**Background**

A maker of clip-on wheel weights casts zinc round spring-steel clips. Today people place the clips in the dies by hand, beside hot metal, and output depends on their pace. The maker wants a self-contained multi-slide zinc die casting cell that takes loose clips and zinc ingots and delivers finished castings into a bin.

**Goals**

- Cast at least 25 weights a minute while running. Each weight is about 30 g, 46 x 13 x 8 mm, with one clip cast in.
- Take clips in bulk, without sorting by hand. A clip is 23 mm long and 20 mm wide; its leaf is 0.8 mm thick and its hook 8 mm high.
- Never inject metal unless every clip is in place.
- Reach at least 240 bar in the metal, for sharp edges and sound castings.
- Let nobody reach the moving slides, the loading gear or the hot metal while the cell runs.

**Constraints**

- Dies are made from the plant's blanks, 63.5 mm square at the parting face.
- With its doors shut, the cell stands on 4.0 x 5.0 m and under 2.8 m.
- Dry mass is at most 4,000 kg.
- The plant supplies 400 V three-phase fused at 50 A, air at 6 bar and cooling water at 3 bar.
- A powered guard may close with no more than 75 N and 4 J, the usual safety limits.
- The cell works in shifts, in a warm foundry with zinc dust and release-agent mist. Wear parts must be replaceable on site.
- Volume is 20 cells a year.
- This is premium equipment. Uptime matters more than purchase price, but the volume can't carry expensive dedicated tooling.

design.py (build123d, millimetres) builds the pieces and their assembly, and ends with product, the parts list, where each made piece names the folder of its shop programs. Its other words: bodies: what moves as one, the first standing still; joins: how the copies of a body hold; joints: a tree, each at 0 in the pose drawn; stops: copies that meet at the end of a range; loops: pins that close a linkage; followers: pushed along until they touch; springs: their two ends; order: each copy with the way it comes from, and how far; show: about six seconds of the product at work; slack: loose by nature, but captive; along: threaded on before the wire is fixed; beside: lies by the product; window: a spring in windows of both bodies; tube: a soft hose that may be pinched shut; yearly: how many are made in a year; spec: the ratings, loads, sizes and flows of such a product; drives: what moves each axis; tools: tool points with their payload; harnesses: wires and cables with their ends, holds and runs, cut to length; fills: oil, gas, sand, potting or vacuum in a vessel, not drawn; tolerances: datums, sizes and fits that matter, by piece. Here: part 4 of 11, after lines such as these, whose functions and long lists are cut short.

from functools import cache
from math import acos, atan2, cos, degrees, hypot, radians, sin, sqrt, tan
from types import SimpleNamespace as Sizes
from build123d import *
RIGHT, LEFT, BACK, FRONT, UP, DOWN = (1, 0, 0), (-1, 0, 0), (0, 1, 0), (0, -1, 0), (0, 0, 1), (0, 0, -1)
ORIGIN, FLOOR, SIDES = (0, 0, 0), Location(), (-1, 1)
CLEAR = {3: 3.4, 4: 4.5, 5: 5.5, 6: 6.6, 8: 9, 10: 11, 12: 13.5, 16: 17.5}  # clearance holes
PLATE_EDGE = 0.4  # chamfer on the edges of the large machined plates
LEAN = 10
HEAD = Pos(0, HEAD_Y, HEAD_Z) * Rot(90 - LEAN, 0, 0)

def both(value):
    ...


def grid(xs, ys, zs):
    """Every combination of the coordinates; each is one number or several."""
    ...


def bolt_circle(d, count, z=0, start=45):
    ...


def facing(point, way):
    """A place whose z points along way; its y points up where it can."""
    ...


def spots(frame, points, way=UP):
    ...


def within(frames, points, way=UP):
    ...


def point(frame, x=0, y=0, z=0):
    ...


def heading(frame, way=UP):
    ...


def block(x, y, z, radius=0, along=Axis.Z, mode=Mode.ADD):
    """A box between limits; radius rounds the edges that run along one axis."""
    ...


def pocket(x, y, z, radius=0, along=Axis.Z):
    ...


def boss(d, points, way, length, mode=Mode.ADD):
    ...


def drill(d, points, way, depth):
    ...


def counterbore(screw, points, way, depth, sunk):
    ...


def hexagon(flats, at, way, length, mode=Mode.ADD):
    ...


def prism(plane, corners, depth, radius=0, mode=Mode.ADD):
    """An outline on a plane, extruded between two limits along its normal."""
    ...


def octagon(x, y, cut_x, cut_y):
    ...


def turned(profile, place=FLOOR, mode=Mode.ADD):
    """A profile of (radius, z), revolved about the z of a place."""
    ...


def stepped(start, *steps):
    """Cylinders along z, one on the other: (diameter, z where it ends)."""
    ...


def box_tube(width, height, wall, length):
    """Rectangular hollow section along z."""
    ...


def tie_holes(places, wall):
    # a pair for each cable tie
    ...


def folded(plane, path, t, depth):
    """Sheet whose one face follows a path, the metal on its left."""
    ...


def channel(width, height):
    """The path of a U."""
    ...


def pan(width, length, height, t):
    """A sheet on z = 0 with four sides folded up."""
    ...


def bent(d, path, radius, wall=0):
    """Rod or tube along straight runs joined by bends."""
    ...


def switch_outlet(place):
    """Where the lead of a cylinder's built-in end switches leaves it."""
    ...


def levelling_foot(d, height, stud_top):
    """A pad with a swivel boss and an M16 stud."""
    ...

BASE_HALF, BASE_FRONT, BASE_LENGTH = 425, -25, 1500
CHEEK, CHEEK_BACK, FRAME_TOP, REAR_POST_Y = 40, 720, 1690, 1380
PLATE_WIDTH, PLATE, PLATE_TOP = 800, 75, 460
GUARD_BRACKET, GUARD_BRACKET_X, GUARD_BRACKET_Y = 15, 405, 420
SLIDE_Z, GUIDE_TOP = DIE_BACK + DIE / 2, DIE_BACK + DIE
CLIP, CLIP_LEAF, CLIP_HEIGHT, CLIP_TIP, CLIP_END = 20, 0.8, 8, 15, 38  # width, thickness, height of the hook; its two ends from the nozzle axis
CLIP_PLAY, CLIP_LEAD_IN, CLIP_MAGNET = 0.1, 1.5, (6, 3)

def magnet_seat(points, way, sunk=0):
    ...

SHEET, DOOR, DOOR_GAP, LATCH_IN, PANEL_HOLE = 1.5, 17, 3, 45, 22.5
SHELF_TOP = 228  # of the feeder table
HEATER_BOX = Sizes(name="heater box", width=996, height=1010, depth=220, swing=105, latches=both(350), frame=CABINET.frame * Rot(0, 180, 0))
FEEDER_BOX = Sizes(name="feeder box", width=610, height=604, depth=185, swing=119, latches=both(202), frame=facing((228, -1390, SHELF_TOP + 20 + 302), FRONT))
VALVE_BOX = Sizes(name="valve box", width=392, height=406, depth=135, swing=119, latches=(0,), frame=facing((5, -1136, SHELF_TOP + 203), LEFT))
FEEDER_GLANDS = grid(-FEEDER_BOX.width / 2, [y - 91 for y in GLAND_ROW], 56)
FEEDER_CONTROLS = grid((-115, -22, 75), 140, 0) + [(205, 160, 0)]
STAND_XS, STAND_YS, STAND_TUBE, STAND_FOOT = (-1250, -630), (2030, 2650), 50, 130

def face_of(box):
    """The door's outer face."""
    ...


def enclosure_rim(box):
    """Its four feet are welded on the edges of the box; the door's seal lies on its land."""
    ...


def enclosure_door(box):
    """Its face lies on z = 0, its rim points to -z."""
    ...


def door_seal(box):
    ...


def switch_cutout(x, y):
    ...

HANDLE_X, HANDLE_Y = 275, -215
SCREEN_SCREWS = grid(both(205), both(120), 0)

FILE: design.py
@cache
def make_console_handle():
    with BuildPart() as piece:
        bent(25, [(-HANDLE_X, 0, 0), (-HANDLE_X, 0, -110), (HANDLE_X, 0, -110), (HANDLE_X, 0, 0)], 35)
        drill(8, grid(both(HANDLE_X), 0, 0), DOWN, 25)
    return piece.part


@cache
def make_panel_pc():
    with BuildPart() as piece:
        block(440, 340, (0, 10), 5)
        block(376, 276, (-45, 0), 12)
        pocket(324, 232, (6, 10))
        drill(4, SCREEN_SCREWS, UP, 9)
    return piece.part


@cache
def make_touch_screen():
    with BuildPart() as piece:
        block(324, 232, (6, 7))
    return piece.part


# ---------------------------------------------------------------- Feeder table

TABLE_TUBE, TABLE_TOP, TABLE_PLATE, LEG_FOOT, TABLE_RIM = 50, 940, 20, STAND_FOOT, 40
TABLE_LEFT, TABLE_STEP_X, TABLE_RIGHT = -125, 255, 625  # lines of the legs
TABLE_FRONT, TABLE_STEP_Y, TABLE_BACK = -1545, -985, -712
TABLE_LEGS = [(TABLE_LEFT, TABLE_FRONT, 0), (TABLE_LEFT, TABLE_BACK, 0), (TABLE_STEP_X, TABLE_BACK, 0), (TABLE_RIGHT, TABLE_STEP_Y, 0), (TABLE_RIGHT, TABLE_FRONT, 0)]
TABLE = Pos(TABLE_LEGS[0])
TABLE_CABLE_HOLE = (70, -1330, 0)
SHELF, SHELF_FRONT = 6, -1300  # the lower front rail is set back
TABLE_UNDER = TABLE_TOP - TABLE_PLATE
TABLE_RAIL_ZS = (SHELF_TOP - SHELF - TABLE_TUBE / 2, TABLE_UNDER - TABLE_TUBE / 2)
TABLE_TIE = facing((-10, TABLE_BACK, TABLE_UNDER - TABLE_TUBE), DOWN)
BOX_SPACER_XS = both(190)
FEEDER_BOX_SCREWS = grid(BOX_SPACER_XS, -FEEDER_BOX.height / 2, (35, 105))
VALVE_BOX_SCREWS = grid(both(100), -VALVE_BOX.height / 2, (30, 90))
VALVE_BOX_GLAND = VALVE_BOX.frame * facing((VALVE_BOX.width / 2, -150, 90), RIGHT)
ISLAND = VALVE_BOX.frame * Pos(0, 40, SHEET)
HANGER, HANGER_SHEET = facing((10, -1142, 775), LEFT), 5
CONTROLLER_XS = (-102, 0, 102)
LOADER_HUBS = [HANGER * Pos(-300, -55, 0) * Rot(0, 0, -55), facing((-75, -690, TABLE_TOP + 70), LEFT) * Rot(0, 0, 70)]


# ---------------------------------------------------------------- Hopper, bowl and track

HOPPER = Pos(345, -1500, TABLE_TOP + 12)
HOPPER_WIDTH, HOPPER_DEPTH, HOPPER_HEIGHT, HOPPER_REACH, HOPPER_THROAT, HOPPER_SHEET, HOPPER_BASE = 280, 140, 834, 427, 495, 3, 8
HOPPER_FEET = grid(both(105), (30, 110), 0)
HOPPER_GLAND = HOPPER * facing((27, 0, 378), FRONT)
HOPPER_SHELF, TRAY_Z, LEVEL_ARM_Z = 330, 431, 500
PADDLE = (70, -45, -222)  # its lower edge hangs 15 over the bowl's floor
SHELF_SCREWS = [facing(at, (side, 0, 0)) for side in SIDES for at in grid(side * HOPPER_WIDTH / 2, (63, 99), HOPPER_SHELF + 18)]
BOWL = Pos(318, -1105, TABLE_TOP)
BOWL_D, BOWL_HEIGHT, BOWL_Z, DRIVE_UNDER, DRIVE_TOP, SPRING_ROOM, SPRING_LEAN = 470, 135, 255, 40, 90, 150, 20
# A feeder throws the clips the way its deck moves as it rises, so the tops of all springs lean back against the clips' travel
BOWL_MOUNTS = bolt_circle(300, 4, start=38)
BOWL_OUTSIDE = [(180, 0), (195, 14), (195, 32), (215, 42), (215, 58), (BOWL_D / 2, 76), (BOWL_D / 2, BOWL_HEIGHT)]
BOWL_INSIDE = [(170, BOWL_HEIGHT), (170, 14), (80, 20), (0, 20)]
BOWL_OUTLET, BOWL_TURNS, LEDGE_WALL, LEDGE_FLOOR, LEDGE_WIDTH, LEDGE_RISE = 240, 2, 174, 15, 27, 35  # the spiral ledge: where it starts and ends, and its gain in a turn
# The orienting tools, in turns along the ledge. A flat clip's centre of mass is 9.1 from the wall with its hook there, 10.3 with the hook ahead or behind and 14.4 with the hook inboard:
# only the first stays on the narrows. The wiper then lets a leaf under it and a hook behind it, and sweeps off what stands, lies hook down or rides on another
NARROWS, NARROWS_TAPER, NARROWS_WIDTH = (1.58, 1.64), 0.035, 9.7
WIPER_AT, WIPER_SHEET, WIPER_SLANT, WIPER_ENDS, LEAF_GAP, HOOK_GAP = 1.78, 2, 30, (-9, 60), 1.4, 2
BOWL_SPRINGS = [BOWL * Rot(0, 0, 83 + 90 * k) * Pos(150, 0, DRIVE_TOP + SPRING_ROOM / 2) * Rot(0, 0, 180) for k in range(4)]
SPRING_LUGS = BOWL_SPRINGS + [at * Rot(180, 0, 0) for at in BOWL_SPRINGS]
SPRING_SEATS, SPRING_SCREWS = [at * Rot(SPRING_LEAN, 0, 0) for at in SPRING_LUGS], grid(0, 5, -55)
BOWL_MAGNETS = [BOWL * Rot(0, 0, turn) * Pos(150, 0, DRIVE_TOP) for turn in (128, 308)]
TRACK_X = -20
TRACK = Pos(TRACK_X, -935, TABLE_TOP)  # under the middle of the linear feeder
TRACK_ENDS, TRACK_UNDER, TRACK_HEIGHT, TRACK_LEAN, TRACK_BASE, TRACK_DRIVE = (-140, 284), 277, 63, -8, 85, 220
TRACK_SCREWS, TRACK_SCREW_GRIP, TRACK_COVER, TRACK_COVER_RELIEF, TRACK_MOUTH = (-70, 45), 25, 30, 1, (27, 18)
TRACK_SPRINGS = [TRACK * Pos(0, s * TRACK_DRIVE / 2, TRACK_BASE) * Rot(-TRACK_LEAN, 0, 0) * facing(ORIGIN, (0, s, 0)) for s in SIDES]
TRACK_SPRING, SPRING_CLAMP, CLAMP_SCREWS, CLAMP_LEVELS = 12, 4, both(15), (18, 182)  # the springs tune the track a little above its magnet's 50 Hz
TRACK_BAR, CARRIER_UNDER = 64, 170
TRACK_MAGNET, TRACK_AIR_GAP = (58, 66, (5, 67)), 1  # its poles face along the track
TRACK_ARMATURE, TRACK_ARMATURE_DROP, TRACK_ARMATURE_ROOT = 14, 43, 11  # it hangs from the carrier in front of the poles
TRACK_SPRING_SCREWS = grid(CLAMP_SCREWS, CLAMP_LEVELS, 0)
SPRING_CLAMPS = within(TRACK_SPRINGS, grid(0, CLAMP_LEVELS, TRACK_SPRING))
SENSOR_POSTS = grid(-91, (-790, -1022), TABLE_TOP)
SENSOR_POST = (8, 306, 328)  # tops of its foot, shaft and head
CLIP_GROOVE = CLIP + 1  # the clips run in it leaf first, hook up
ESCAPEMENT_POST = (TRACK_X, -760, TABLE_TOP)
DISCHARGE = BOWL * Rot(0, 0, BOWL_OUTLET) * Pos(LEDGE_WALL + LEDGE_WIDTH * BOWL_TURNS, 0, BOWL_Z + LEDGE_FLOOR + LEDGE_RISE * BOWL_TURNS)
# The clips leave the bowl sideways, on a tangent. At a square corner, too tight for them to turn in, they go on leaf first; the groove then bends into line with the track,
# 1 short of it and 1 above its floor. The track's first sensor stops the bowl before the queue reaches the corner
SIDEWAYS_GROOVE, DISCHARGE_GROOVE, OUTLET_STEP = CLIP_END - CLIP_TIP + 0.5, CLIP + 1.5, 3.5
OUTLET_WALL = 48  # so far along the outlet the rim ends blunt, 1.8 thick, and the discharge's wall takes over
DISCHARGE_WALL, DISCHARGE_LEVELS, DISCHARGE_BEND, DISCHARGE_TURN = 6, (-19, -2 * OUTLET_STEP, 13), 80, 270 - BOWL_OUTLET
DISCHARGE_END = point(DISCHARGE.inverse() * TRACK, 0, TRACK_ENDS[0] - 1)[:2]


# ---------------------------------------------------------------- Clip loader

ARM_X, ARM, ARM_FRONT, ARM_BACK, ARM_UNDER, ARM_TOP = 75, 20, -855, 245, 1452, 1676
ARM_RAIL_ZS, ARM_RAIL_START, ARM_RAIL_LENGTH = (1480, 1647), -825, 1060
ARM_RAIL_HOLES = range(20, ARM_RAIL_LENGTH, 60)
END_POST, END_CAP = 300, 15
ARM_RAIL_SCREWS = grid(ARM_X, [ARM_RAIL_START + y for y in sorted((*ARM_RAIL_HOLES[::5], *ARM_RAIL_HOLES[2::5]))], ARM_RAIL_ZS)  # two holes of each five: the load is light
COLUMN = Pos(ARM_X + ARM + 40, -790, TABLE_TOP)
COLUMN_SCREWS = grid(both(58), both(45), 0)
TO_DIE, TO_TRACK, LIFT_STROKE = 255, -631, 80
BLADE = Pos(TRACK_X, -TO_DIE, 0) * HEAD * Pos(0, 0, SLIDE_Z)  # between the two clips; z away from the die
WRIST_Z, LIFT_Z, LIFT_BODY = 125, 166, (210, 420)
BLADE_FACES, BLADE_HEAD, BLADE_PAD, PICK_LIFT = (-2, 9), 15, 9, 39
BLADE_NECK = 10  # radius where the blade widens
CLIP_MAGNETS = grid(-TRACK_X - CLIP_LEAF / 2, both(CLIP_TIP + 5), 0)  # a clip on their faces lies in the parting plane
PICK = Pos(0, TO_TRACK, 0) * BLADE * Pos(0, PICK_LIFT, 0)
LIFT_PLATE, LIFT_STOP, LIFT_STOP_LENGTH = 30, 25, 105
LIFT_STOP_PLACE = facing((ARM_X, *point(PICK, 0, LIFT_PLATE - LIFT_STOP / 2, LIFT_Z + 38 + LIFT_STOP / 2)[1:]), LEFT)
# The escapement is a dial with two opposite nests. It takes a clip, turns 180 degrees for the next and 90 more for the pick, so that the hooks point apart as in the die.
# Its rim holds the queue back meanwhile. It leans like the blade, whose magnets come down flat on the leaves
INDEXER, INDEXER_TOP, INDEXER_SCREWS, DIAL, DIAL_FLOOR, DIAL_TOP = 58, 74, both(36), 2 * CLIP_END + 2, 9, 13
ESCAPEMENT = PICK * Pos(0, TRACK_X - CLIP_LEAF / 2 - DIAL_FLOOR - INDEXER_TOP, 0) * Rot(-90, 0, 0)
DIAL_MAGNETS, DIAL_MAGNET_SUNK = grid(both(CLIP_TIP - 4.5), 0, DIAL_TOP), 2  # they draw each leaf against the end of its nest
CARRIAGE = Pos(ARM_X - 28, -92, sum(ARM_RAIL_ZS) / 2)  # on the tops of its blocks
CARRIAGE_PLATE, BLOCK_SCREW_GRIP, DOG_SCREW_GRIP = 42, 15, 24
BLOCK_SCREWS = [(0, y, z + rail - CARRIAGE.position.Z) for rail in ARM_RAIL_ZS for y in both(13) for z in both(13)]
LIFT_SCREWS = grid(25, (250, 350), (LIFT_Z - 18, LIFT_Z + 18))
TRAVERSE = Pos(ARM_X + ARM + 20, -280, 1482)
TRAVERSE_LENGTH, DOG_Z, DOG_LENGTH = 1050, 1534, 88
ARM_WINDOW, ABSORBER = (ARM_FRONT + 44, ARM_BACK - 50), 63
ABSORBERS = [facing((ARM_X + ARM / 2, y, DOG_Z + 10), way) for y, way in ((ARM_WINDOW[0], BACK), (ARM_BACK + 6, FRONT))]
MAST = CARRIAGE * Pos(DOG_LENGTH, 0, DOG_Z - CARRIAGE.position.Z)
MAST_FINGER = (-125, 120)
TUBE_TRAY = Pos(ARM_X + ARM, -730, ARM_UNDER)
TRAVERSE_SWITCHES = facing((13, 38 - TRAVERSE_LENGTH / 2, 0), DOWN)  # reed switches
DIAL_SWITCHES, LIFT_SWITCHES, WRIST_SWITCHES = facing((-48, 0, 20), LEFT), facing((0, 270, LIFT_Z - 58), DOWN), facing((-25, 14, LIFT_Z - 16), LEFT)


def ledge(turns):
    """The foot of the wall on the bowl's spiral: x outward; the clips travel toward -y."""
    return Rot(0, 0, BOWL_OUTLET - 360 * turns) * Pos(LEDGE_WALL + LEDGE_WIDTH * turns, 0, LEDGE_FLOOR + LEDGE_RISE * turns)


WIPER = ledge(WIPER_AT) * Pos(-HOOK_GAP, 0, 0) * Rot(0, 0, -WIPER_SLANT)


def table_outline(rim):
    corners = [(TABLE_LEFT - rim, TABLE_FRONT - rim), (TABLE_RIGHT + rim, TABLE_FRONT - rim), (TABLE_RIGHT + rim, TABLE_STEP_Y + rim),
               (TABLE_STEP_X + rim, TABLE_BACK + rim), (TABLE_LEFT - rim, TABLE_BACK + rim)]
    return [(x - TABLE_LEFT, y - TABLE_FRONT) for x, y in corners]


def on_table(frame, points):
    """Where points of a frame lie on the table's top or shelf."""
    return [(*point(TABLE.inverse() * frame, *p)[:2], 0) for p in points]


def table_rail(start, end):
    box_tube(TABLE_TUBE, TABLE_TUBE, 3, end - start - TABLE_TUBE)


def table_rails(x, y, way):
    return spots(Pos(Vector(way) * TABLE_TUBE / 2), grid(x, y, TABLE_RAIL_ZS), way)


def rodless_cylinder(length):
    """25 bore, along y, standing on z = 0."""
    block(40, length, (0, 40), 4, Axis.Y)
    pocket(10.1, length - 70, (28, 40))

def track_bar(low, high):
    """Its ends lean with the springs."""
    lean = tan(radians(TRACK_LEAN))
    prism(Plane.YZ, [(y + z * lean, z) for y, z in ((-TRACK_DRIVE / 2, low), (TRACK_DRIVE / 2, low), (TRACK_DRIVE / 2, high), (-TRACK_DRIVE / 2, high))], TRACK_BAR)
    for spring in TRACK_SPRINGS:
        here = (TRACK * Pos(0, 0, TRACK_BASE)).inverse() * spring
        drill(6, [point(here, *p) for p in TRACK_SPRING_SCREWS], heading(here, DOWN), 18)


@cache
def make_table_leg():
    with BuildPart() as piece:
        box_tube(TABLE_TUBE, TABLE_TUBE, 3, TABLE_UNDER - LEG_FOOT)
    return piece.part


@cache
def make_leg_plug():
    with BuildPart() as piece:
        block(TABLE_TUBE, TABLE_TUBE, (-12, 0), 6)
        drill(16, ORIGIN, DOWN, 12)
    return piece.part


@cache
def make_table_left_rail():
    with BuildPart() as piece:
        table_rail(TABLE_FRONT, TABLE_BACK)
    return piece.part


@cache
def make_table_right_rail():
    with BuildPart() as piece:
        table_rail(TABLE_FRONT, TABLE_STEP_Y)
    return piece.part


@cache
def make_table_cross_rail():
    with BuildPart() as piece:
        table_rail(TABLE_LEFT, TABLE_RIGHT)
    return piece.part


@cache
def make_table_back_rail():
    with BuildPart() as piece:
        table_rail(TABLE_LEFT, TABLE_STEP_X)
        tie_holes([table_rails(TABLE_LEFT, TABLE_BACK, RIGHT)[1].inverse() * TABLE_TIE], 3)
    return piece.part


@cache
def make_table_step_rail():
    with BuildPart() as piece:
        table_rail(TABLE_STEP_Y, TABLE_BACK)
    return piece.part


@cache
def make_table_shelf():
    with BuildPart() as piece:
        prism(Plane.XY, table_outline(18), (-SHELF, 0))
        for x, y, _ in on_table(FLOOR, TABLE_LEGS):
            pocket((x - 25.1, x + 25.1), (y - 25.1, y + 25.1), (-SHELF, 0))
        pocket((TABLE_TUBE / 2, TABLE_RIGHT - TABLE_LEFT - TABLE_TUBE / 2), (-TABLE_TUBE, SHELF_FRONT - TABLE_FRONT - TABLE_TUBE / 2), (-SHELF, 0))
        drill(6, on_table(VALVE_BOX.frame, VALVE_BOX_SCREWS), DOWN, SHELF)
    return piece.part


@cache
def make_table_top():
    with BuildPart() as piece:
        prism(Plane.XY, table_outline(TABLE_RIM), (-TABLE_PLATE, 0), 5)
        drill(CLEAR[8], on_table(HOPPER, HOPPER_FEET), DOWN, TABLE_PLATE)
        drill(8, on_table(BOWL, BOWL_MOUNTS), DOWN, TABLE_PLATE)
        drill(10, on_table(COLUMN, COLUMN_SCREWS), DOWN, TABLE_PLATE)
        drill(CLEAR[10], on_table(FLOOR, [*SENSOR_POSTS, ESCAPEMENT_POST]) + on_table(TRACK, grid(0, both(100), 0)), DOWN, TABLE_PLATE)
        drill(50, on_table(COLUMN, [ORIGIN]) + on_table(FLOOR, [TABLE_CABLE_HOLE]), DOWN, TABLE_PLATE)  # for tubes and cables
        drill(8, on_table(FLOOR, TIE_SCREWS), DOWN, TABLE_PLATE)
    return piece.part


@cache
def make_anchor_foot():
    with BuildPart() as piece:
        levelling_foot(96, 34, 174)
        hexagon(24, (0, 0, STAND_FOOT - 12), DOWN, 14)  # its lock nut
        block(140, 140, (0, 4), 3)
        drill(CLEAR[10], [(-55, 55, 0), (55, -55, 0)], UP, 4)
    return piece.part


@cache
def make_box_spacer():
    # reaches out from the shelf
    with BuildPart() as piece:
        block(30, (-20, 0), (-400, 125))
        drill(6, grid(0, 0, (35, 105)), FRONT, 20)
    return piece.part


@cache
def make_controller_hanger():
    with BuildPart() as piece:
        block((-350, 160), (-110, TABLE_UNDER - TABLE_TUBE - 2 - HANGER.position.Z), (-HANGER_SHEET, 0))
        block((-120, 160), (0, TABLE_UNDER - HANGER.position.Z), (-HANGER_SHEET, 0))
        drill(CLEAR[5], grid(CONTROLLER_XS, both(35), 0), DOWN, HANGER_SHEET)
        drill(5, [point(HANGER.inverse() * LOADER_HUBS[0], x) for x in both(50)], DOWN, HANGER_SHEET)
    return piece.part


@cache
def make_feeder_controller():
    with BuildPart() as piece:
        for levels in ((0, 12), (13.5, 118)):  # back plate and cover, with the gasket in their seam
            block(98, 104, levels, 5)
        block(95, 101, (12, 13.5), 4)
        block(84, 90, (118, 120), 4)
        pocket((-20, 25), (12, 34), (119, 120))
        for x, y, _ in grid((-30, -12), (-34, -19, -4), 0):
            block((x - 6, x + 6), (y - 5, y + 5), (120, 121))
        block((12, 34), (-34, -2), (120, 127), 3)
        drill(5, grid(0, both(35), 0), UP, 10)
    return piece.part


@cache
def make_feeder_hub():
    with BuildPart() as piece:
        block(124, 58, (0, 30), 6)
        boss(14, grid(range(-33, 34, 22), both(14), 30), UP, 6)
        counterbore(5, grid(both(50), 0, 30), DOWN, 30, 5)
    return piece.part


@cache
def make_hub_tab():
    with BuildPart() as piece:
        block((-30, 30), (0, 135), (-5, 0))
        drill(5, [point(Pos(0, 70, 0) * Rot(0, 0, 70), x) for x in both(50)], DOWN, 5)
    return piece.part


@cache
def make_feeder_box():
    with BuildPart() as piece:
        pan(FEEDER_BOX.width, FEEDER_BOX.height, FEEDER_BOX.depth - SHEET, SHEET)
        drill(CLEAR[6], FEEDER_BOX_SCREWS, BACK, SHEET)
        drill(16, FEEDER_GLANDS, RIGHT, SHEET)
        drill(92, (-FEEDER_BOX.width / 2, 190, 88), RIGHT, SHEET)
        drill(CLEAR[4], grid(-FEEDER_BOX.width / 2, (145, 235), (43, 133)), RIGHT, SHEET)
    return piece.part


@cache
def make_feeder_box_rim():
    with BuildPart() as piece:
        enclosure_rim(FEEDER_BOX)
    return piece.part


@cache
def make_feeder_box_door():
    with BuildPart() as piece:
        enclosure_door(FEEDER_BOX)
        drill(PANEL_HOLE, FEEDER_CONTROLS[:3], DOWN, SHEET)
        switch_cutout(*FEEDER_CONTROLS[3][:2])
    return piece.part


@cache
def make_feeder_box_seal():
    with BuildPart() as piece:
        door_seal(FEEDER_BOX)
    return piece.part


@cache
def make_rating_plate():
    with BuildPart() as piece:
        block(108, 100, (0, 1), 3)
    return piece.part


@cache
def make_filter_fan():
    with BuildPart() as piece:
        block(116, 116, (0, 14), 5)
        for y in range(-45, 45, 12):
            pocket(96, (y, y + 6), (11, 14))
        drill(4, grid(both(45), both(45), 0), UP, 10)
    return piece.part


@cache
def make_valve_box():
    with BuildPart() as piece:
        pan(VALVE_BOX.width, VALVE_BOX.height, VALVE_BOX.depth - SHEET, SHEET)
        drill(CLEAR[6], VALVE_BOX_SCREWS, BACK, SHEET)
        drill(16, point(VALVE_BOX.frame.inverse() * VALVE_BOX_GLAND), LEFT, SHEET)
        drill(CLEAR[5], grid(both(90), 40, 0), UP, SHEET)
        pocket(160, (5, 75), (0, SHEET), 8)  # over the island's ports
    return piece.part


@cache
def make_valve_box_rim():
    with BuildPart() as piece:
        enclosure_rim(VALVE_BOX)
    return piece.part


@cache
def make_valve_box_door():
    with BuildPart() as piece:
        enclosure_door(VALVE_BOX)
    return piece.part


@cache
def make_valve_box_seal():
    with BuildPart() as piece:
        door_seal(VALVE_BOX)
    return piece.part


@cache
def make_valve_island():
    with BuildPart() as piece:
        block(200, 110, (0, 30), 3)
        for x in range(-75, 76, 25):
            block((x - 10, x + 10), 100, (30, 70), 2)
        drill(5, grid(both(90), 0, 0), UP, 13)
    return piece.part


@cache
def make_hopper_base():
    with BuildPart() as piece:
        block(HOPPER_WIDTH, (0, HOPPER_DEPTH), (0, HOPPER_BASE), 4)
        drill(8, HOPPER_FEET, UP, HOPPER_BASE)
    return piece.part


@cache
def make_hopper_pad():
    with BuildPart() as piece:
        stepped(-12, (50, 0))
        drill(CLEAR[8], ORIGIN, DOWN, 12)
    return piece.part


@cache
def make_hopper_body():
    with BuildPart() as piece:
        folded(Plane.XY, channel(HOPPER_WIDTH, HOPPER_REACH)[:3] + [(HOPPER_WIDTH / 2, HOPPER_DEPTH)], HOPPER_SHEET, (HOPPER_BASE, HOPPER_HEIGHT))
        prism(Plane.YZ, [(HOPPER_DEPTH, 0), (HOPPER_REACH, 0), (HOPPER_REACH, HOPPER_HEIGHT - 3), (HOPPER_DEPTH, HOPPER_THROAT - 3)], HOPPER_WIDTH, mode=Mode.SUBTRACT)
        drill(16, point(HOPPER.inverse() * HOPPER_GLAND), BACK, HOPPER_SHEET)
        for screw in SHELF_SCREWS:
            drill(CLEAR[6], point(screw), heading(screw, DOWN), HOPPER_SHEET)
        drill(5, grid(-HOPPER_WIDTH / 2, (48, 122), LEVEL_ARM_Z) + grid(-HOPPER_WIDTH / 2, (40, 120), (200, 238)), RIGHT, HOPPER_SHEET)
    return piece.part


@cache
def make_hopper_cheek():
    # the body can't be bent with both its cheeks: this one is welded on
    with BuildPart() as piece:
        prism(Plane.YZ, [(HOPPER_DEPTH, HOPPER_THROAT - 3), (HOPPER_REACH, HOPPER_HEIGHT - 3), (HOPPER_REACH, HOPPER_HEIGHT), (HOPPER_DEPTH, HOPPER_HEIGHT)],
              (HOPPER_WIDTH / 2 - HOPPER_SHEET, HOPPER_WIDTH / 2))
    return piece.part


@cache
def make_hopper_slope():
    with BuildPart() as piece:
        folded(Plane.YZ, [(HOPPER_DEPTH, HOPPER_THROAT - 16), (HOPPER_DEPTH, HOPPER_THROAT), (HOPPER_REACH - 2, HOPPER_HEIGHT - 2)], HOPPER_SHEET, HOPPER_WIDTH - 2 * HOPPER_SHEET)
    return piece.part


@cache
def make_hopper_back():
    # its top is folded in to carry the tray's vibrator, and is screwed to the body by two ears
    with BuildPart() as piece:
        folded(Plane.YZ, [(HOPPER_DEPTH, HOPPER_BASE), (HOPPER_DEPTH, HOPPER_SHELF), (2 * HOPPER_SHEET, HOPPER_SHELF)], 3, HOPPER_WIDTH - 2 * HOPPER_SHEET)
        pocket(230, (HOPPER_DEPTH - 3, HOPPER_DEPTH), (30, 280), 20, Axis.Y)
        for side in SIDES:
            pocket((side * (HOPPER_WIDTH / 2 - 3 * HOPPER_SHEET), side * HOPPER_WIDTH), (0, 124), (0, TRAY_Z))
        folded(Plane.XZ, [(x, z + HOPPER_SHELF - HOPPER_SHEET) for x, z in channel(HOPPER_WIDTH - 2 * HOPPER_SHEET, 36)], HOPPER_SHEET, (-118, -44))
        for screw in SHELF_SCREWS:
            drill(6, point(screw), heading(screw, DOWN), 2 * HOPPER_SHEET)
        drill(CLEAR[6], grid(both(30), 70, HOPPER_SHELF), DOWN, 3)
    return piece.part


@cache
def make_tray_vibrator():
    with BuildPart() as piece:
        block(90, 110, (0, 36), 4)
        block(70, 90, (36, TRAY_Z - HOPPER_SHELF), 4)
        drill(6, grid(both(30), 0, 0), UP, 17)
        drill(6, grid(0, both(30), TRAY_Z - HOPPER_SHELF), DOWN, 17)
    return piece.part


@cache
def make_hopper_tray():
    with BuildPart() as piece:
        folded(Plane.XZ, channel(HOPPER_WIDTH - 12, 42), SHEET, (-280, -6))
        drill(CLEAR[6], grid(0, (40, 100), 0), UP, SHEET)
    return piece.part


@cache
def make_hopper_catch():
    with BuildPart() as piece:
        block(26, 56, (0, 3), 3)
        block(20, 24, (3, 20), 3)
        drill(CLEAR[5], grid(0, both(19), 0), UP, 3)
    return piece.part


@cache
def make_level_arm():
    with BuildPart() as piece:
        block((-6, 0), (10, 545), 22)
        drill(CLEAR[5], grid(0, (48, 122, 495, 525), 0), LEFT, 6)
    return piece.part


@cache
def make_level_sensor():
    # the clips in the bowl swing its paddle aside; the rod is clamped in the hub at the depth wanted
    with BuildPart() as piece:
        block((0, 40), 100, (-52, 58), 4)
        boss(22, (20, -15, 58), UP, 32)
        x, y, z = PADDLE
        bent(5, [(20, 20, -50), (20, 20, -65), (x, y, -135), (x, y, z + 20)], 10)
        block((x - 1, x + 1), (y - 15, y + 15), (z, z + 35))
        drill(5, grid(0, (-35, -5), 0), RIGHT, 10)
    return piece.part


@cache
def make_bowl_mount():
    with BuildPart() as piece:
        stepped(-16, (8, 0), (50, DRIVE_UNDER))
        drill(8, (0, 0, DRIVE_UNDER), DOWN, 12)
    return piece.part


@cache
def make_bowl_base():
    with BuildPart() as piece:
        prism(Plane.XY.rotated((0, 0, 38)), octagon(205, 205, 110, 110), (DRIVE_UNDER, DRIVE_TOP), 25)
        counterbore(8, [(x, y, DRIVE_TOP) for x, y, _ in BOWL_MOUNTS], DOWN, 50, 10)
        drill(6, [point(BOWL.inverse() * at, x) for at in BOWL_MAGNETS for x in both(42)], DOWN, 16)
    return piece.part


@cache
def make_spring_lug():
    with BuildPart() as piece:
        seat = [(-5 / cos(radians(SPRING_LEAN)) - z * tan(radians(SPRING_LEAN)), z) for z in (-SPRING_ROOM / 2, -30)]
        prism(Plane.YZ, [(-28, -SPRING_ROOM / 2), *seat, (-28, -30)], 50)
        drill(12, [point(Rot(SPRING_LEAN, 0, 0), *p) for p in SPRING_SCREWS], heading(Rot(SPRING_LEAN, 0, 0), FRONT), 41)
    return piece.part


@cache
def make_bowl_spring():
    with BuildPart() as piece:
        block(50, 10, 140)
        drill(CLEAR[12], grid(0, 5, both(55)), FRONT, 10)
    return piece.part


@cache
def make_bowl_carrier():
    with BuildPart() as piece:
        stepped(0, (370, 15))
        drill(10, bolt_circle(120, 4), UP, 15)
    return piece.part


@cache
def make_armature():
    with BuildPart() as piece:
        block(50, 60, (86, SPRING_ROOM))
    return piece.part


@cache
def make_bowl_magnet():
    with BuildPart() as piece:
        block(104, 70, (0, 5), 4)
        block(66, 76, (5, 85), 10)
        drill(CLEAR[6], grid(both(42), 0, 0), UP, 5)
    return piece.part


@cache
def make_feeder_bowl():
    with BuildPart() as piece:
        turned([(0, 0), *BOWL_OUTSIDE, *BOWL_INSIDE])
        for quarter in range(4 * BOWL_TURNS):  # the track climbs outward in two turns
            with BuildSketch(*[Plane(ledge((quarter + k / 4) / 4) * Pos(-16, 0, 70) * Plane.XZ.location) for k in range(5)]):
                Rectangle(32, 140)
            loft(mode=Mode.SUBTRACT)
        first, last = NARROWS
        edge = [point(ledge(turns), -NARROWS_WIDTH)[:2] for turns in (first, (first + last) / 2, last)]
        ends = [point(ledge(turns), -LEDGE_WIDTH - 2)[:2] for turns in (last + NARROWS_TAPER, first - NARROWS_TAPER)]
        with BuildSketch(Plane.XY.offset(ledge(last + NARROWS_TAPER - 1).position.Z + 1)) as narrows:
            with BuildLine():
                ThreePointArc(*edge)
                Polyline(edge[-1], *ends, edge[0])
            make_face()
        extrude(narrows.sketch, BOWL_HEIGHT, dir=UP, mode=Mode.SUBTRACT)
        outlet = [(0.2, 0.5), (0.2, -OUTLET_WALL), (DISCHARGE_WALL, -OUTLET_WALL), (0, -140), (-SIDEWAYS_GROOVE, -140), (-SIDEWAYS_GROOVE, -45), (-LEDGE_WIDTH - 8, 0.5)]
        prism(Plane(ledge(BOWL_TURNS)), outlet, (-OUTLET_STEP, BOWL_HEIGHT), mode=Mode.SUBTRACT)
        drill(14, point(WIPER, -1, -WIPER_ENDS[0] - 2.5, CLIP_HEIGHT + 2), UP, BOWL_HEIGHT)  # the wiper's nose is sunk in the wall
        counterbore(10, bolt_circle(120, 4, 20), DOWN, 20, 10)
    return piece.part


@cache
def make_bowl_wiper():
    # its lower edge climbs with the ledge
    with BuildPart() as piece:
        rim, (nose, tail) = BOWL_HEIGHT - WIPER.position.Z, WIPER_ENDS
        folded(Plane.XZ, [(0, 0), (0, rim), (14, rim)], WIPER_SHEET, WIPER_ENDS)
        prism(Plane.YZ, [(-tail, 0), (-nose, 0), (-nose, CLIP_HEIGHT + 2), (0, CLIP_HEIGHT + 2), (0, LEAF_GAP), (-tail, LEAF_GAP + 1.4)], 4 * WIPER_SHEET, mode=Mode.SUBTRACT)
    return piece.part


def discharge_strip(wall, levels, mode=Mode.ADD):
    """The groove's two legs and its bend, with a wall round them."""
    (x, y), turn = DISCHARGE_END, radians(DISCHARGE_TURN)
    bend_x, corner_y = x + DISCHARGE_BEND * sin(turn), y + DISCHARGE_BEND * (1 - cos(turn))
    far, near = corner_y - DISCHARGE_GROOVE / 2 - wall, corner_y + DISCHARGE_GROOVE / 2 + wall
    with BuildSketch(Plane.XY.offset(levels[0])) as outline:
        Polygon((wall, 0), (-SIDEWAYS_GROOVE - wall, 0), (-SIDEWAYS_GROOVE - wall, near), (bend_x, near), (bend_x, far), (wall, far), align=None)
        if wall:
            fillet(outline.vertices().sort_by_distance((-SIDEWAYS_GROOVE - wall, near, 0))[0], 11)
        else:
            with Locations((-1.5, far + 1.5)):  # clears the hook's corner
                Circle(4.5)
    extrude(outline.sketch, levels[1] - levels[0], dir=UP, mode=mode)
    with BuildSketch(Plane.YZ.offset(bend_x)) as section, Locations((corner_y, sum(levels) / 2)):
        Rectangle(near - far, levels[1] - levels[0])
    revolve(section.sketch, Axis((bend_x, corner_y - DISCHARGE_BEND, 0), UP), DISCHARGE_TURN, mode=mode)


@cache
def make_bowl_discharge():
    # welded to the rim, it leads the clips to the track
    with BuildPart() as piece:
        under, floor, top = DISCHARGE_LEVELS
        discharge_strip(DISCHARGE_WALL, (under, top))
        discharge_strip(0, (floor, top), Mode.SUBTRACT)
        drill(BOWL_D, (*point(DISCHARGE.inverse() * BOWL)[:2], under), UP, top - under)
        pocket(BOWL_D, (-45, 0), (under, top))
    return piece.part


@cache
def make_track_pedestal():
    with BuildPart() as piece:
        stepped(0, (50, TRACK_BASE - 20))
        drill(10, ORIGIN, UP, 25)
    return piece.part


@cache
def make_track_base():
    with BuildPart() as piece:
        block(100, 310, (-20, 0), 6)
    return piece.part


@cache
def make_track_mass():
    with BuildPart() as piece:
        track_bar(0, 90)
        for side in SIDES:  # the springs bend clear of it
            pocket(TRACK_BAR, (side * 85, side * 160), (36, 120), 11, Axis.X)
        drill(6, grid(0, both(42), 90), DOWN, 16)
    return piece.part


@cache
def make_track_magnet():
    with BuildPart() as piece:
        block(50, 104, (0, 5), 4)
        block(*TRACK_MAGNET, 8)
        drill(CLEAR[6], grid(0, both(42), 0), UP, 5)
    return piece.part


@cache
def make_track_spring():
    with BuildPart() as piece:
        block(60, (4, 192), (0, TRACK_SPRING))
        drill(CLEAR[6], TRACK_SPRING_SCREWS, UP, TRACK_SPRING)
    return piece.part


@cache
def make_spring_clamp():
    # spreads the screws' load over the laminate
    with BuildPart() as piece:
        block(60, 16, (0, SPRING_CLAMP))
        drill(CLEAR[6], grid(CLAMP_SCREWS, 0, 0), UP, SPRING_CLAMP)
    return piece.part


@cache
def make_track_carrier():
    with BuildPart() as piece:
        track_bar(CARRIER_UNDER, TRACK_UNDER - TRACK_BASE)
        face, root = -TRACK_MAGNET[1] / 2 - TRACK_AIR_GAP, TRACK_ARMATURE_ROOT
        toes = (face - TRACK_ARMATURE - root, face + root)
        block(TRACK_BAR, (face - TRACK_ARMATURE, face), (CARRIER_UNDER - TRACK_ARMATURE_DROP, CARRIER_UNDER))
        block(TRACK_BAR, toes, (CARRIER_UNDER - root, CARRIER_UNDER))
        drill(2 * root, grid(-TRACK_BAR / 2, toes, CARRIER_UNDER - root), RIGHT, TRACK_BAR)
        drill(6, grid(0, TRACK_SCREWS, CARRIER_UNDER), UP, 22)
    return piece.part


@cache
def make_clip_track():
    # its mouth is flared, and its far end leans like the dial
    with BuildPart() as piece:
        (start, end), floor, (mouth, flare) = TRACK_ENDS, TRACK_HEIGHT - CLIP_HEIGHT, TRACK_MOUTH
        prism(Plane.YZ, [(start, 0), *[(end + (z - floor) * tan(radians(LEAN)), z) for z in (0, TRACK_HEIGHT)], (start, TRACK_HEIGHT)], 40)
        half = [(mouth / 2, start), (CLIP_GROOVE / 2, start + flare), (CLIP_GROOVE / 2, end + CLIP_HEIGHT)]
        prism(Plane.XY, half + [(-x, y) for x, y in reversed(half)], (floor, TRACK_HEIGHT), mode=Mode.SUBTRACT)
        counterbore(6, grid(0, TRACK_SCREWS, TRACK_HEIGHT), DOWN, TRACK_HEIGHT, TRACK_HEIGHT - TRACK_SCREW_GRIP)
        drill(4, grid(15, (-60, 60), TRACK_HEIGHT), DOWN, 12)
    return piece.part


@cache
def make_track_cover():
    # keeps the clips from riding over each other
    with BuildPart() as piece:
        block((-2, 20), (TRACK_ENDS[0] + 20, 95), (0, TRACK_COVER))
        pocket((-2, CLIP_GROOVE / 2), TRACK_ENDS, (0, TRACK_COVER_RELIEF))
        counterbore(4, grid(15, (-60, 60), TRACK_COVER), DOWN, TRACK_COVER, TRACK_COVER - 12)
    return piece.part


@cache
def make_sensor_post():
    with BuildPart() as piece:
        foot, shaft, head = SENSOR_POST
        turned([(0, 0), (30, 0), (30, foot), (21, foot), (21, shaft - 6), (24, shaft), (24, head), (0, head)])
        drill(10, ORIGIN, UP, 25)
        drill(12, (0, 0, SENSOR_POST[2]), DOWN, 60)
        drill(6, (0, -24, 317), BACK, 24)
    return piece.part


@cache
def make_track_sensor():
    # on its mounting rod
    with BuildPart() as piece:
        stepped(-50, (11.95, 85))
        block((-10, 28), 20, (85, 88), 3)
        block((10, 28), 14, (25, 85), 2)
        boss(9, (20, 0, 34), (10, 0, -5), 12)  # the lens looks at the clips in the groove
    return piece.part


@cache
def make_escapement_post():
    with BuildPart() as piece:
        stepped(0, (36, TRACK_UNDER))
        split(bisect_by=Plane(Pos(ESCAPEMENT_POST).inverse() * ESCAPEMENT).offset(-12), keep=Keep.BOTTOM)
        drill(10, ORIGIN, UP, 25)
    return piece.part


@cache
def make_escapement_shelf():
    with BuildPart() as piece:
        prism(Plane.XY, [(-22, -158), (22, -158), (55, -38), (55, 38), (-55, 38), (-55, -38)], (-12, 0), 5)
        drill(CLEAR[5], grid(INDEXER_SCREWS, 0, 0), DOWN, 12)
    return piece.part


@cache
def make_escapement_indexer():
    with BuildPart() as piece:
        block(96, 70, (0, INDEXER), 4)
        drill(30.1, (0, 0, INDEXER), DOWN, 30)
        switch_outlet(DIAL_SWITCHES)
        drill(5, grid(INDEXER_SCREWS, 0, 0), UP, 10)
    return piece.part


@cache
def make_escapement_table():
    with BuildPart() as piece:
        stepped(INDEXER - 29.8, (30, INDEXER + 0.2), (65, INDEXER_TOP))
        drill(5, grid(0, both(14), INDEXER_TOP), DOWN, 15)
    return piece.part


@cache
def make_clip_dial():
    with BuildPart() as piece:
        stepped(0, (DIAL, DIAL_TOP))
        for side in SIDES:
            pocket((side * (CLIP_TIP + 3), side * DIAL), CLIP_GROOVE, (DIAL_FLOOR, DIAL_TOP))
            pocket((side * CLIP_TIP, side * (CLIP_TIP + 7)), CLIP_GROOVE + 6, (DIAL_FLOOR, DIAL_TOP), 3)  # clears the leaf's corners
        magnet_seat(DIAL_MAGNETS, DOWN, DIAL_MAGNET_SUNK)
        counterbore(5, grid(0, both(14), DIAL_TOP), DOWN, DIAL_TOP, 6)
    return piece.part


@cache
def make_column_foot():
    with BuildPart() as piece:
        block(150, 130, (0, 15), 8)
        drill(CLEAR[10], COLUMN_SCREWS, UP, 15)
        drill(50, ORIGIN, UP, 15)
    return piece.part


@cache
def make_loader_column():
    with BuildPart() as piece:
        box_tube(80, 120, 5, ARM_UNDER - TABLE_TOP - 15)
    return piece.part


@cache
def make_loader_arm():
    with BuildPart() as piece:
        prism(Plane.YZ, [(y, z - ARM_UNDER) for y, z in ((ARM_FRONT, 1290), (-650, 1290), (-650, 1366), (-465, ARM_UNDER), (ARM_BACK, ARM_UNDER), (ARM_BACK, ARM_TOP), (ARM_FRONT, ARM_TOP))], (0, ARM))
        pocket((0, ARM), ARM_WINDOW, (55, 166), 8, Axis.X)
        chamfer(piece.edges().filter_by(Plane.YZ), PLATE_EDGE)
        drill(4, [(0, y, z - ARM_UNDER) for _, y, z in ARM_RAIL_SCREWS], RIGHT, 14)
        drill(6, grid(ARM, [TRAVERSE.position.Y + y for y in both(TRAVERSE_LENGTH / 2 - 18)], 44), LEFT, 14)
        drill(12, (ARM / 2, ARM_FRONT, DOG_Z + 10 - ARM_UNDER), BACK, ARM_BACK - ARM_FRONT)
    return piece.part


@cache
def make_lift_stop():
    # over the dial, the lift's plate lands on it as the magnets reach the clips
    with BuildPart() as piece:
        stepped(0, (LIFT_STOP, LIFT_STOP_LENGTH))
    return piece.part


@cache
def make_arm_end_post():
    with BuildPart() as piece:
        box_tube(80, 80, 4, END_POST - END_CAP)
        drill(25, (-40, 0, 194), RIGHT, 4)
    return piece.part


@cache
def make_arm_end_cap():
    with BuildPart() as piece:
        prism(Plane.XZ, [(-40, 0), (40, 0), (40 - END_CAP, END_CAP), (END_CAP - 40, END_CAP)], 80)
    return piece.part


@cache
def make_loader_rail():
    # profile rail 15
    with BuildPart() as piece:
        block(15, (0, ARM_RAIL_LENGTH), (0, 15))
        for side in SIDES:
            pocket((side * 5, side * 8), (0, ARM_RAIL_LENGTH), (6, 11))
        drill(4.5, grid(0, ARM_RAIL_HOLES, 0), UP, 15)
        drill(7.5, grid(0, ARM_RAIL_HOLES, 9.5), UP, 6)
    return piece.part


@cache
def make_loader_block():
    # square block 15
    with BuildPart() as piece:
        block(34, 61, (4.3, 28))
        pocket(15.1, 61, (10.95, 15.05))
        pocket(10.1, 61, (4, 11))
        pocket(15.1, 61, (4, 6.05))
        drill(4, grid(both(13), both(13), 28), DOWN, 6)
    return piece.part


@cache
def make_loader_carriage():
    with BuildPart() as piece:
        block((-CARRIAGE_PLATE, 0), 120, 212, 6, Axis.X)
        counterbore(4, [(-CARRIAGE_PLATE, y, z) for _, y, z in BLOCK_SCREWS], RIGHT, CARRIAGE_PLATE, CARRIAGE_PLATE - BLOCK_SCREW_GRIP)
        counterbore(6, grid(-CARRIAGE_PLATE, both(14), DOG_Z + 10 - CARRIAGE.position.Z), RIGHT, CARRIAGE_PLATE, CARRIAGE_PLATE - DOG_SCREW_GRIP)
        drill(6, [point(CARRIAGE.inverse() * BLADE, *p) for p in LIFT_SCREWS], RIGHT, 16)
    return piece.part


@cache
def make_loader_dog():
    # reaches through the arm to the cylinder's slider
    with BuildPart() as piece:
        block((0, DOG_LENGTH), 50, (0, 20))
        drill(5, grid(DOG_LENGTH, both(15), 10), LEFT, 16)
        drill(6, grid(0, both(14), 10), RIGHT, 20)
        counterbore(5, grid(68, both(15), 20), DOWN, 20, 8)
    return piece.part


@cache
def make_conduit_mast():
    # the conduit is tied to its finger
    with BuildPart() as piece:
        block((0, 8), 50, (0, 20))
        block((0, 8), 16, (0, 215))
        block((0, 8), (MAST_FINGER[0] - 15, 0), (MAST_FINGER[1] - 8, MAST_FINGER[1] + 8))
        drill(CLEAR[5], grid(0, both(15), 10), RIGHT, 8)
    return piece.part


@cache
def make_conduit_tray():
    # the conduit rolls on it, and is tied to its tongue
    with BuildPart() as piece:
        block((0, 90), (0, 340), (0, 5))
        block((53, 68), (0, 400), (0, 5))
    return piece.part


@cache
def make_traverse_cylinder():
    with BuildPart() as piece:
        rodless_cylinder(TRAVERSE_LENGTH)
        switch_outlet(TRAVERSE_SWITCHES)
        counterbore(6, grid(20, both(TRAVERSE_LENGTH / 2 - 18), 14), LEFT, 40, 10)
    return piece.part


@cache
def make_cylinder_slider():
    with BuildPart() as piece:
        block(10, 80, (28, 40.5))
        block(38, 90, (40.5, 52), 3)
        drill(5, grid(0, both(15), 52), DOWN, 10)
    return piece.part


@cache
def make_shock_absorber():
    # with its lock nut; drawn pushed home, where it is the traverse's adjustable stop
    with BuildPart() as piece:
        stepped(-20, (12, ABSORBER - 3), (9, ABSORBER))
        hexagon(18, ORIGIN, UP, 6)
    return piece.part


@cache
def make_lift_cylinder():
    with BuildPart() as piece:
        block(50, LIFT_BODY, (LIFT_Z - 58, LIFT_Z + 58), 5, Axis.Y)
        drill(25.1, grid(0, LIFT_BODY[0], (LIFT_Z - 38, LIFT_Z + 38)), BACK, 200)
        drill(16.1, (0, LIFT_BODY[0], LIFT_Z), BACK, 200)
        switch_outlet(LIFT_SWITCHES)
        counterbore(6, [(-x, y, z) for x, y, z in LIFT_SCREWS], RIGHT, 50, 20)
    return piece.part


@cache
def make_lift_rods():
    with BuildPart() as piece:
        block(50, (LIFT_PLATE, 44), (LIFT_Z - 56, LIFT_Z + 56), 5, Axis.Y)
        boss(25, grid(0, 44, (LIFT_Z - 38, LIFT_Z + 38)), BACK, 280)
        boss(16, (0, 44, LIFT_Z), BACK, 280)
        drill(CLEAR[5], grid(both(18), 30, (LIFT_Z - 16, LIFT_Z + 16)), BACK, 14)
    return piece.part


@cache
def make_wrist_actuator():
    with BuildPart() as piece:
        block(50, (-22, LIFT_PLATE), (WRIST_Z + 6, WRIST_Z + 76), 4)
        drill(12.1, (0, 0, WRIST_Z + 6), UP, 30)
        switch_outlet(WRIST_SWITCHES)
        drill(5, grid(both(18), 30, (LIFT_Z - 16, LIFT_Z + 16)), FRONT, 18)
    return piece.part


@cache
def make_wrist_flange():
    with BuildPart() as piece:
        stepped(WRIST_Z - 2, (42, WRIST_Z + 5.8), (12, WRIST_Z + 34))
        drill(5, grid(both(14), 0, WRIST_Z - 2), UP, 7.8)
    return piece.part


@cache
def make_clip_blade():
    # its two pads reach down into the nests; the core dies shut on the clips' hooks, and the pads then slide off the leaves
    with BuildPart() as piece:
        half = [(23, -10), (25, -4), (25, 16), (12, 40), (12, WRIST_Z - 10)]
        prism(Plane.YZ, half + [(-y, z) for y, z in reversed(half)], BLADE_FACES)
        fillet(piece.edges().filter_by(Axis.X).group_by(Axis.Z)[-2], BLADE_NECK)
        boss(BLADE_PAD, CLIP_MAGNETS, LEFT, CLIP_MAGNETS[0][0] - BLADE_FACES[1])
        block(42, 24, (WRIST_Z - BLADE_HEAD, WRIST_Z - 2), 4)
        drill(CLEAR[5], grid(both(14), 0, WRIST_Z - BLADE_HEAD), UP, 13)
        magnet_seat(CLIP_MAGNETS, LEFT)
    return piece.part


@cache
def make_clip_magnet():
    with BuildPart() as piece:
        stepped(0, CLIP_MAGNET)
    return piece.part


# ---------------------------------------------------------------- Guards

PROFILE, SLOT_DEPTH, SLOT_COUNTERBORE, PANE, PANE_IN = 40, 12.25, 14, 8, 12  # 40 mm profile with slot I8
GUARD_UNDER, GUARD_TOP = 60, 2148
GUARD_HEIGHT = GUARD_TOP - GUARD_UNDER
RAIL_LEVELS = (20, GUARD_HEIGHT - 60, GUARD_HEIGHT - 20)  # cores of the rails, from a post's foot
LEFT_GUARD, LEFT_BAY = Pos(-1958, 380, GUARD_UNDER), 1120
LEFT_POSTS = [LEFT_GUARD * Rot(0, 0, turn) * Pos(0, -(LEFT_BAY + PROFILE) / 2, 0) for turn in (-90, 90)]
FENCE_X, FENCE_FRONT, FENCE_BACK, FENCE_BAY = 870, -1540, 380, 690
FENCE = Pos(FENCE_X, 0, GUARD_UNDER)
MULLION_YS = [FENCE_FRONT + k * (FENCE_BAY + PROFILE) - PROFILE / 2 for k in (1, 2)]
END_BAY = FENCE_BACK - MULLION_YS[1] - PROFILE / 2
RETURN_Y, RETURN_START, RETURN_POST_X = GUARD_BRACKET_Y + PROFILE / 2, 390, 620
RETURN_Z = FRAME_TOP + 212
RETURN_BAY = FENCE_X - RETURN_POST_X - PROFILE
GATE, GATE_BAY, GATE_HEIGHT, GATE_TRAVEL = Pos(955, -505, 110), 710, 1940, 635
GATE_STILES = [GATE * Rot(0, 0, turn) * Pos(0, -(GATE_BAY + PROFILE) / 2, 0) for turn in (0, 180)]
GATE_SHAFT, GATE_SHAFT_Z = 25, 1090
GATE_CYLINDER, GATE_CYLINDER_LENGTH = Pos(FENCE_X, -420, GUARD_TOP), 810
GATE_SLIDER = Pos(FENCE_X, -105, GUARD_TOP)
GATE_VALVE = facing((FENCE_X - PROFILE / 2, -822, GUARD_TOP - PROFILE / 2), LEFT)
GATE_PLATE, GATE_VALVE_SCREWS = 5, grid((-4, 31), (97, 139), 0)
GATE_SWITCH = facing((FENCE_X + PROFILE / 2, MULLION_YS[1], 1980), RIGHT)
GATE_ACTUATOR = facing((GATE.position.X - PROFILE / 2, GATE_STILES[1].position.Y, GATE_SWITCH.position.Z), LEFT)
# On the back of the left guard: the switch opens if the panel is taken from between its posts
LEFT_SWITCH = LEFT_GUARD * facing((-(LEFT_BAY + PROFILE) / 2, PROFILE / 2, RAIL_LEVELS[1] - 15), BACK)

LEFT_ACTUATOR = LEFT_GUARD * facing((40 - LEFT_BAY / 2, PROFILE / 2, RAIL_LEVELS[1]), BACK) * Rot(0, 0, 90)
TIE_Y = FENCE_FRONT - PROFILE / 2
TIE_SCREWS = grid((530, 570), TIE_Y, TABLE_TOP)
GUARD_FEET = [(*point(at)[:2], 0) for at in LEFT_POSTS] + [(FENCE_X + PROFILE, TIE_Y, 0), (FENCE_X, FENCE_BACK + PROFILE / 2, 0), (RETURN_POST_X, RETURN_Y, 0)]
ANCHOR_ANGLE, ANCHOR_TURNS = (130, 170), (90, 90, 0, 0, 90)
ANCHOR_SOLE, ANCHORS = (64, 10), grid((46, 112), both(18), 0)  # 88 N m on a foot pull the nearer pair of anchors with 0.53 kN each, and bend the sole to 25 N/mm2
GUARD_FOOT_PLACES = [Pos(at) * Rot(0, 0, turn) for at, turn in zip(GUARD_FEET, ANCHOR_TURNS)]
GATE_GUIDES = spots(FLOOR, grid(FENCE_X + PROFILE / 2, (-822, -160), GUARD_UNDER + RAIL_LEVELS[0]))  # the gate runs in the first all the way, and shuts into the second
GATE_GUIDE, GATE_GUIDE_SCREWS, GATE_GUIDE_GRIP = (105, 70, (-18, 58)), both(20), 29
GATE_GUIDE_X, _, GATE_GUIDE_FLOOR = point(GATE_GUIDES[0].inverse() * GATE, 0, 0, -5)
HIDDEN_TIES = [("Heater box-1", HEATER_BOX.frame * Pos(-440, -120, SHEET) * Rot(0, 0, 90)), ("Heater box door-1", face_of(HEATER_BOX) * facing((-380, 200, -SHEET), DOWN)),
               ("Feeder box-1", FEEDER_BOX.frame * facing((SHEET - FEEDER_BOX.width / 2, 70, 135), RIGHT)), ("Feeder box door-1", face_of(FEEDER_BOX) * facing((-235, -200, -SHEET), DOWN) * Rot(0, 0, 90)),
               *[("Rear fence post-1", facing((FENCE_X, FENCE_BACK + 2 * PROFILE, z), BACK) * Rot(0, 0, 90)) for z in (200, 1100, 2050)],
               *[("Fence rail-2", facing((FENCE_X - PROFILE / 2, y, GUARD_TOP - PROFILE / 2), LEFT)) for y in (280, -640)]]
TIE_MOUNTS = [HOPPER * facing((27, 0, 170), FRONT) * Rot(0, 0, 90),
              *spots(LEFT_GUARD, grid((-480, 30, 540), -PROFILE / 2, RAIL_LEVELS[2]), FRONT),
              facing((-GUARD_BRACKET_X + 25, GUARD_BRACKET_Y - GUARD_BRACKET, FRAME_TOP + 150), FRONT) * Rot(0, 0, -90),
              *[HEAD * facing((-PLATE_WIDTH / 2, y, z), LEFT) for y, z in ((330, -20), (-330, -20), (330, -55), (-330, -55))],
              *spots(FLOOR, grid(-BASE_HALF, 640, (240, 275)), LEFT),
              *[at * Rot(0, 0, 90) for at in spots(FLOOR, grid((-215, -160, -125), GUARD_BRACKET_Y + 160, FRAME_TOP + 20), BACK)],
              Pos(-285, GUARD_BRACKET_Y + 40, FRAME_TOP + 40) * Rot(0, 0, -90), *[at for _, at in HIDDEN_TIES]]


def profile(length, cells=1):
    """Along z; a second cell lies toward +x. The cores are tapped M8 at both ends."""
    slot = [(20, 4.1), (15.5, 4.1), (15.5, 10), (13, 10), (PROFILE / 2 - SLOT_DEPTH, 4.75)]
    cores = grid([PROFILE * k for k in range(cells)], 0, 0)
    mouths = [Pos(core) * Rot(0, 0, turn) for core in cores for turn in (90, 270)] + [Rot(0, 0, 180), Pos(cores[-1])]
    with BuildSketch() as section:
        with Locations((PROFILE * (cells - 1) / 2, 0)):
            RectangleRounded(PROFILE * cells, PROFILE, 3)
            if cells > 1:
                RectangleRounded(14, 32, 2, mode=Mode.SUBTRACT)
        with Locations(*mouths):
            Polygon(*slot, *[(x, -y) for x, y in reversed(slot)], align=None, mode=Mode.SUBTRACT)
        with Locations(*cores):
            Circle(3.4, mode=Mode.SUBTRACT)
    extrude(section.sketch, length)
    drill(8, cores, UP, 30)
    drill(8, [(x, 0, length) for x, _, _ in cores], DOWN, 30)


def cross_holes(points, way=BACK):
    """For screws whose heads lie on a slot's floor."""
    drill(CLEAR[8], points, way, PROFILE)
    drill(SLOT_COUNTERBORE, points, way, SLOT_DEPTH)


def pane(width, height):
    """For a clear opening; it stands in the slots all round."""
    block(width + 2 * PANE_IN, (-PANE_IN, height + PANE_IN), PANE)


@cache
def make_guard_post():
    with BuildPart() as piece:
        profile(GUARD_HEIGHT)
        cross_holes(grid(0, -PROFILE / 2, RAIL_LEVELS))
    return piece.part


@cache
def make_left_bottom_rail():
    with BuildPart() as piece:
        profile(LEFT_BAY)
    return piece.part


@cache
def make_left_top_rail():
    with BuildPart() as piece:
        profile(LEFT_BAY, 2)
    return piece.part


@cache
def make_left_pane():
    with BuildPart() as piece:
        pane(LEFT_BAY, GUARD_HEIGHT - 3 * PROFILE)
    return piece.part


@cache
def make_front_fence_post():
    with BuildPart() as piece:
        profile(GUARD_HEIGHT, 2)
        cross_holes(grid(0, -PROFILE / 2, RAIL_LEVELS) + [(PROFILE, -PROFILE / 2, GATE_SHAFT_Z - GUARD_UNDER)])
        drill(SLOT_COUNTERBORE, (1.5 * PROFILE, 0, TABLE_TOP + 12.5 - GUARD_UNDER), LEFT, PROFILE + SLOT_DEPTH)
        drill(CLEAR[8], (PROFILE / 2, 0, TABLE_TOP + 12.5 - GUARD_UNDER), LEFT, PROFILE)
    return piece.part


@cache
def make_rear_fence_post():
    with BuildPart() as piece:
        profile(GUARD_HEIGHT, 2)
        for z in RAIL_LEVELS[::2]:
            drill(CLEAR[8], (-PROFILE / 2, 0, z), RIGHT, PROFILE)
            drill(SLOT_COUNTERBORE, (1.5 * PROFILE, 0, z), LEFT, PROFILE + SLOT_DEPTH)
        cross_holes(grid(PROFILE, -PROFILE / 2, (60, RETURN_Z - GUARD_UNDER)))
    return piece.part


@cache
def make_fence_rail():
    with BuildPart() as piece:
        profile(FENCE_BACK - FENCE_FRONT)
        cross_holes(grid(0, -PROFILE / 2, [y - FENCE_FRONT for y in MULLION_YS]))
    return piece.part
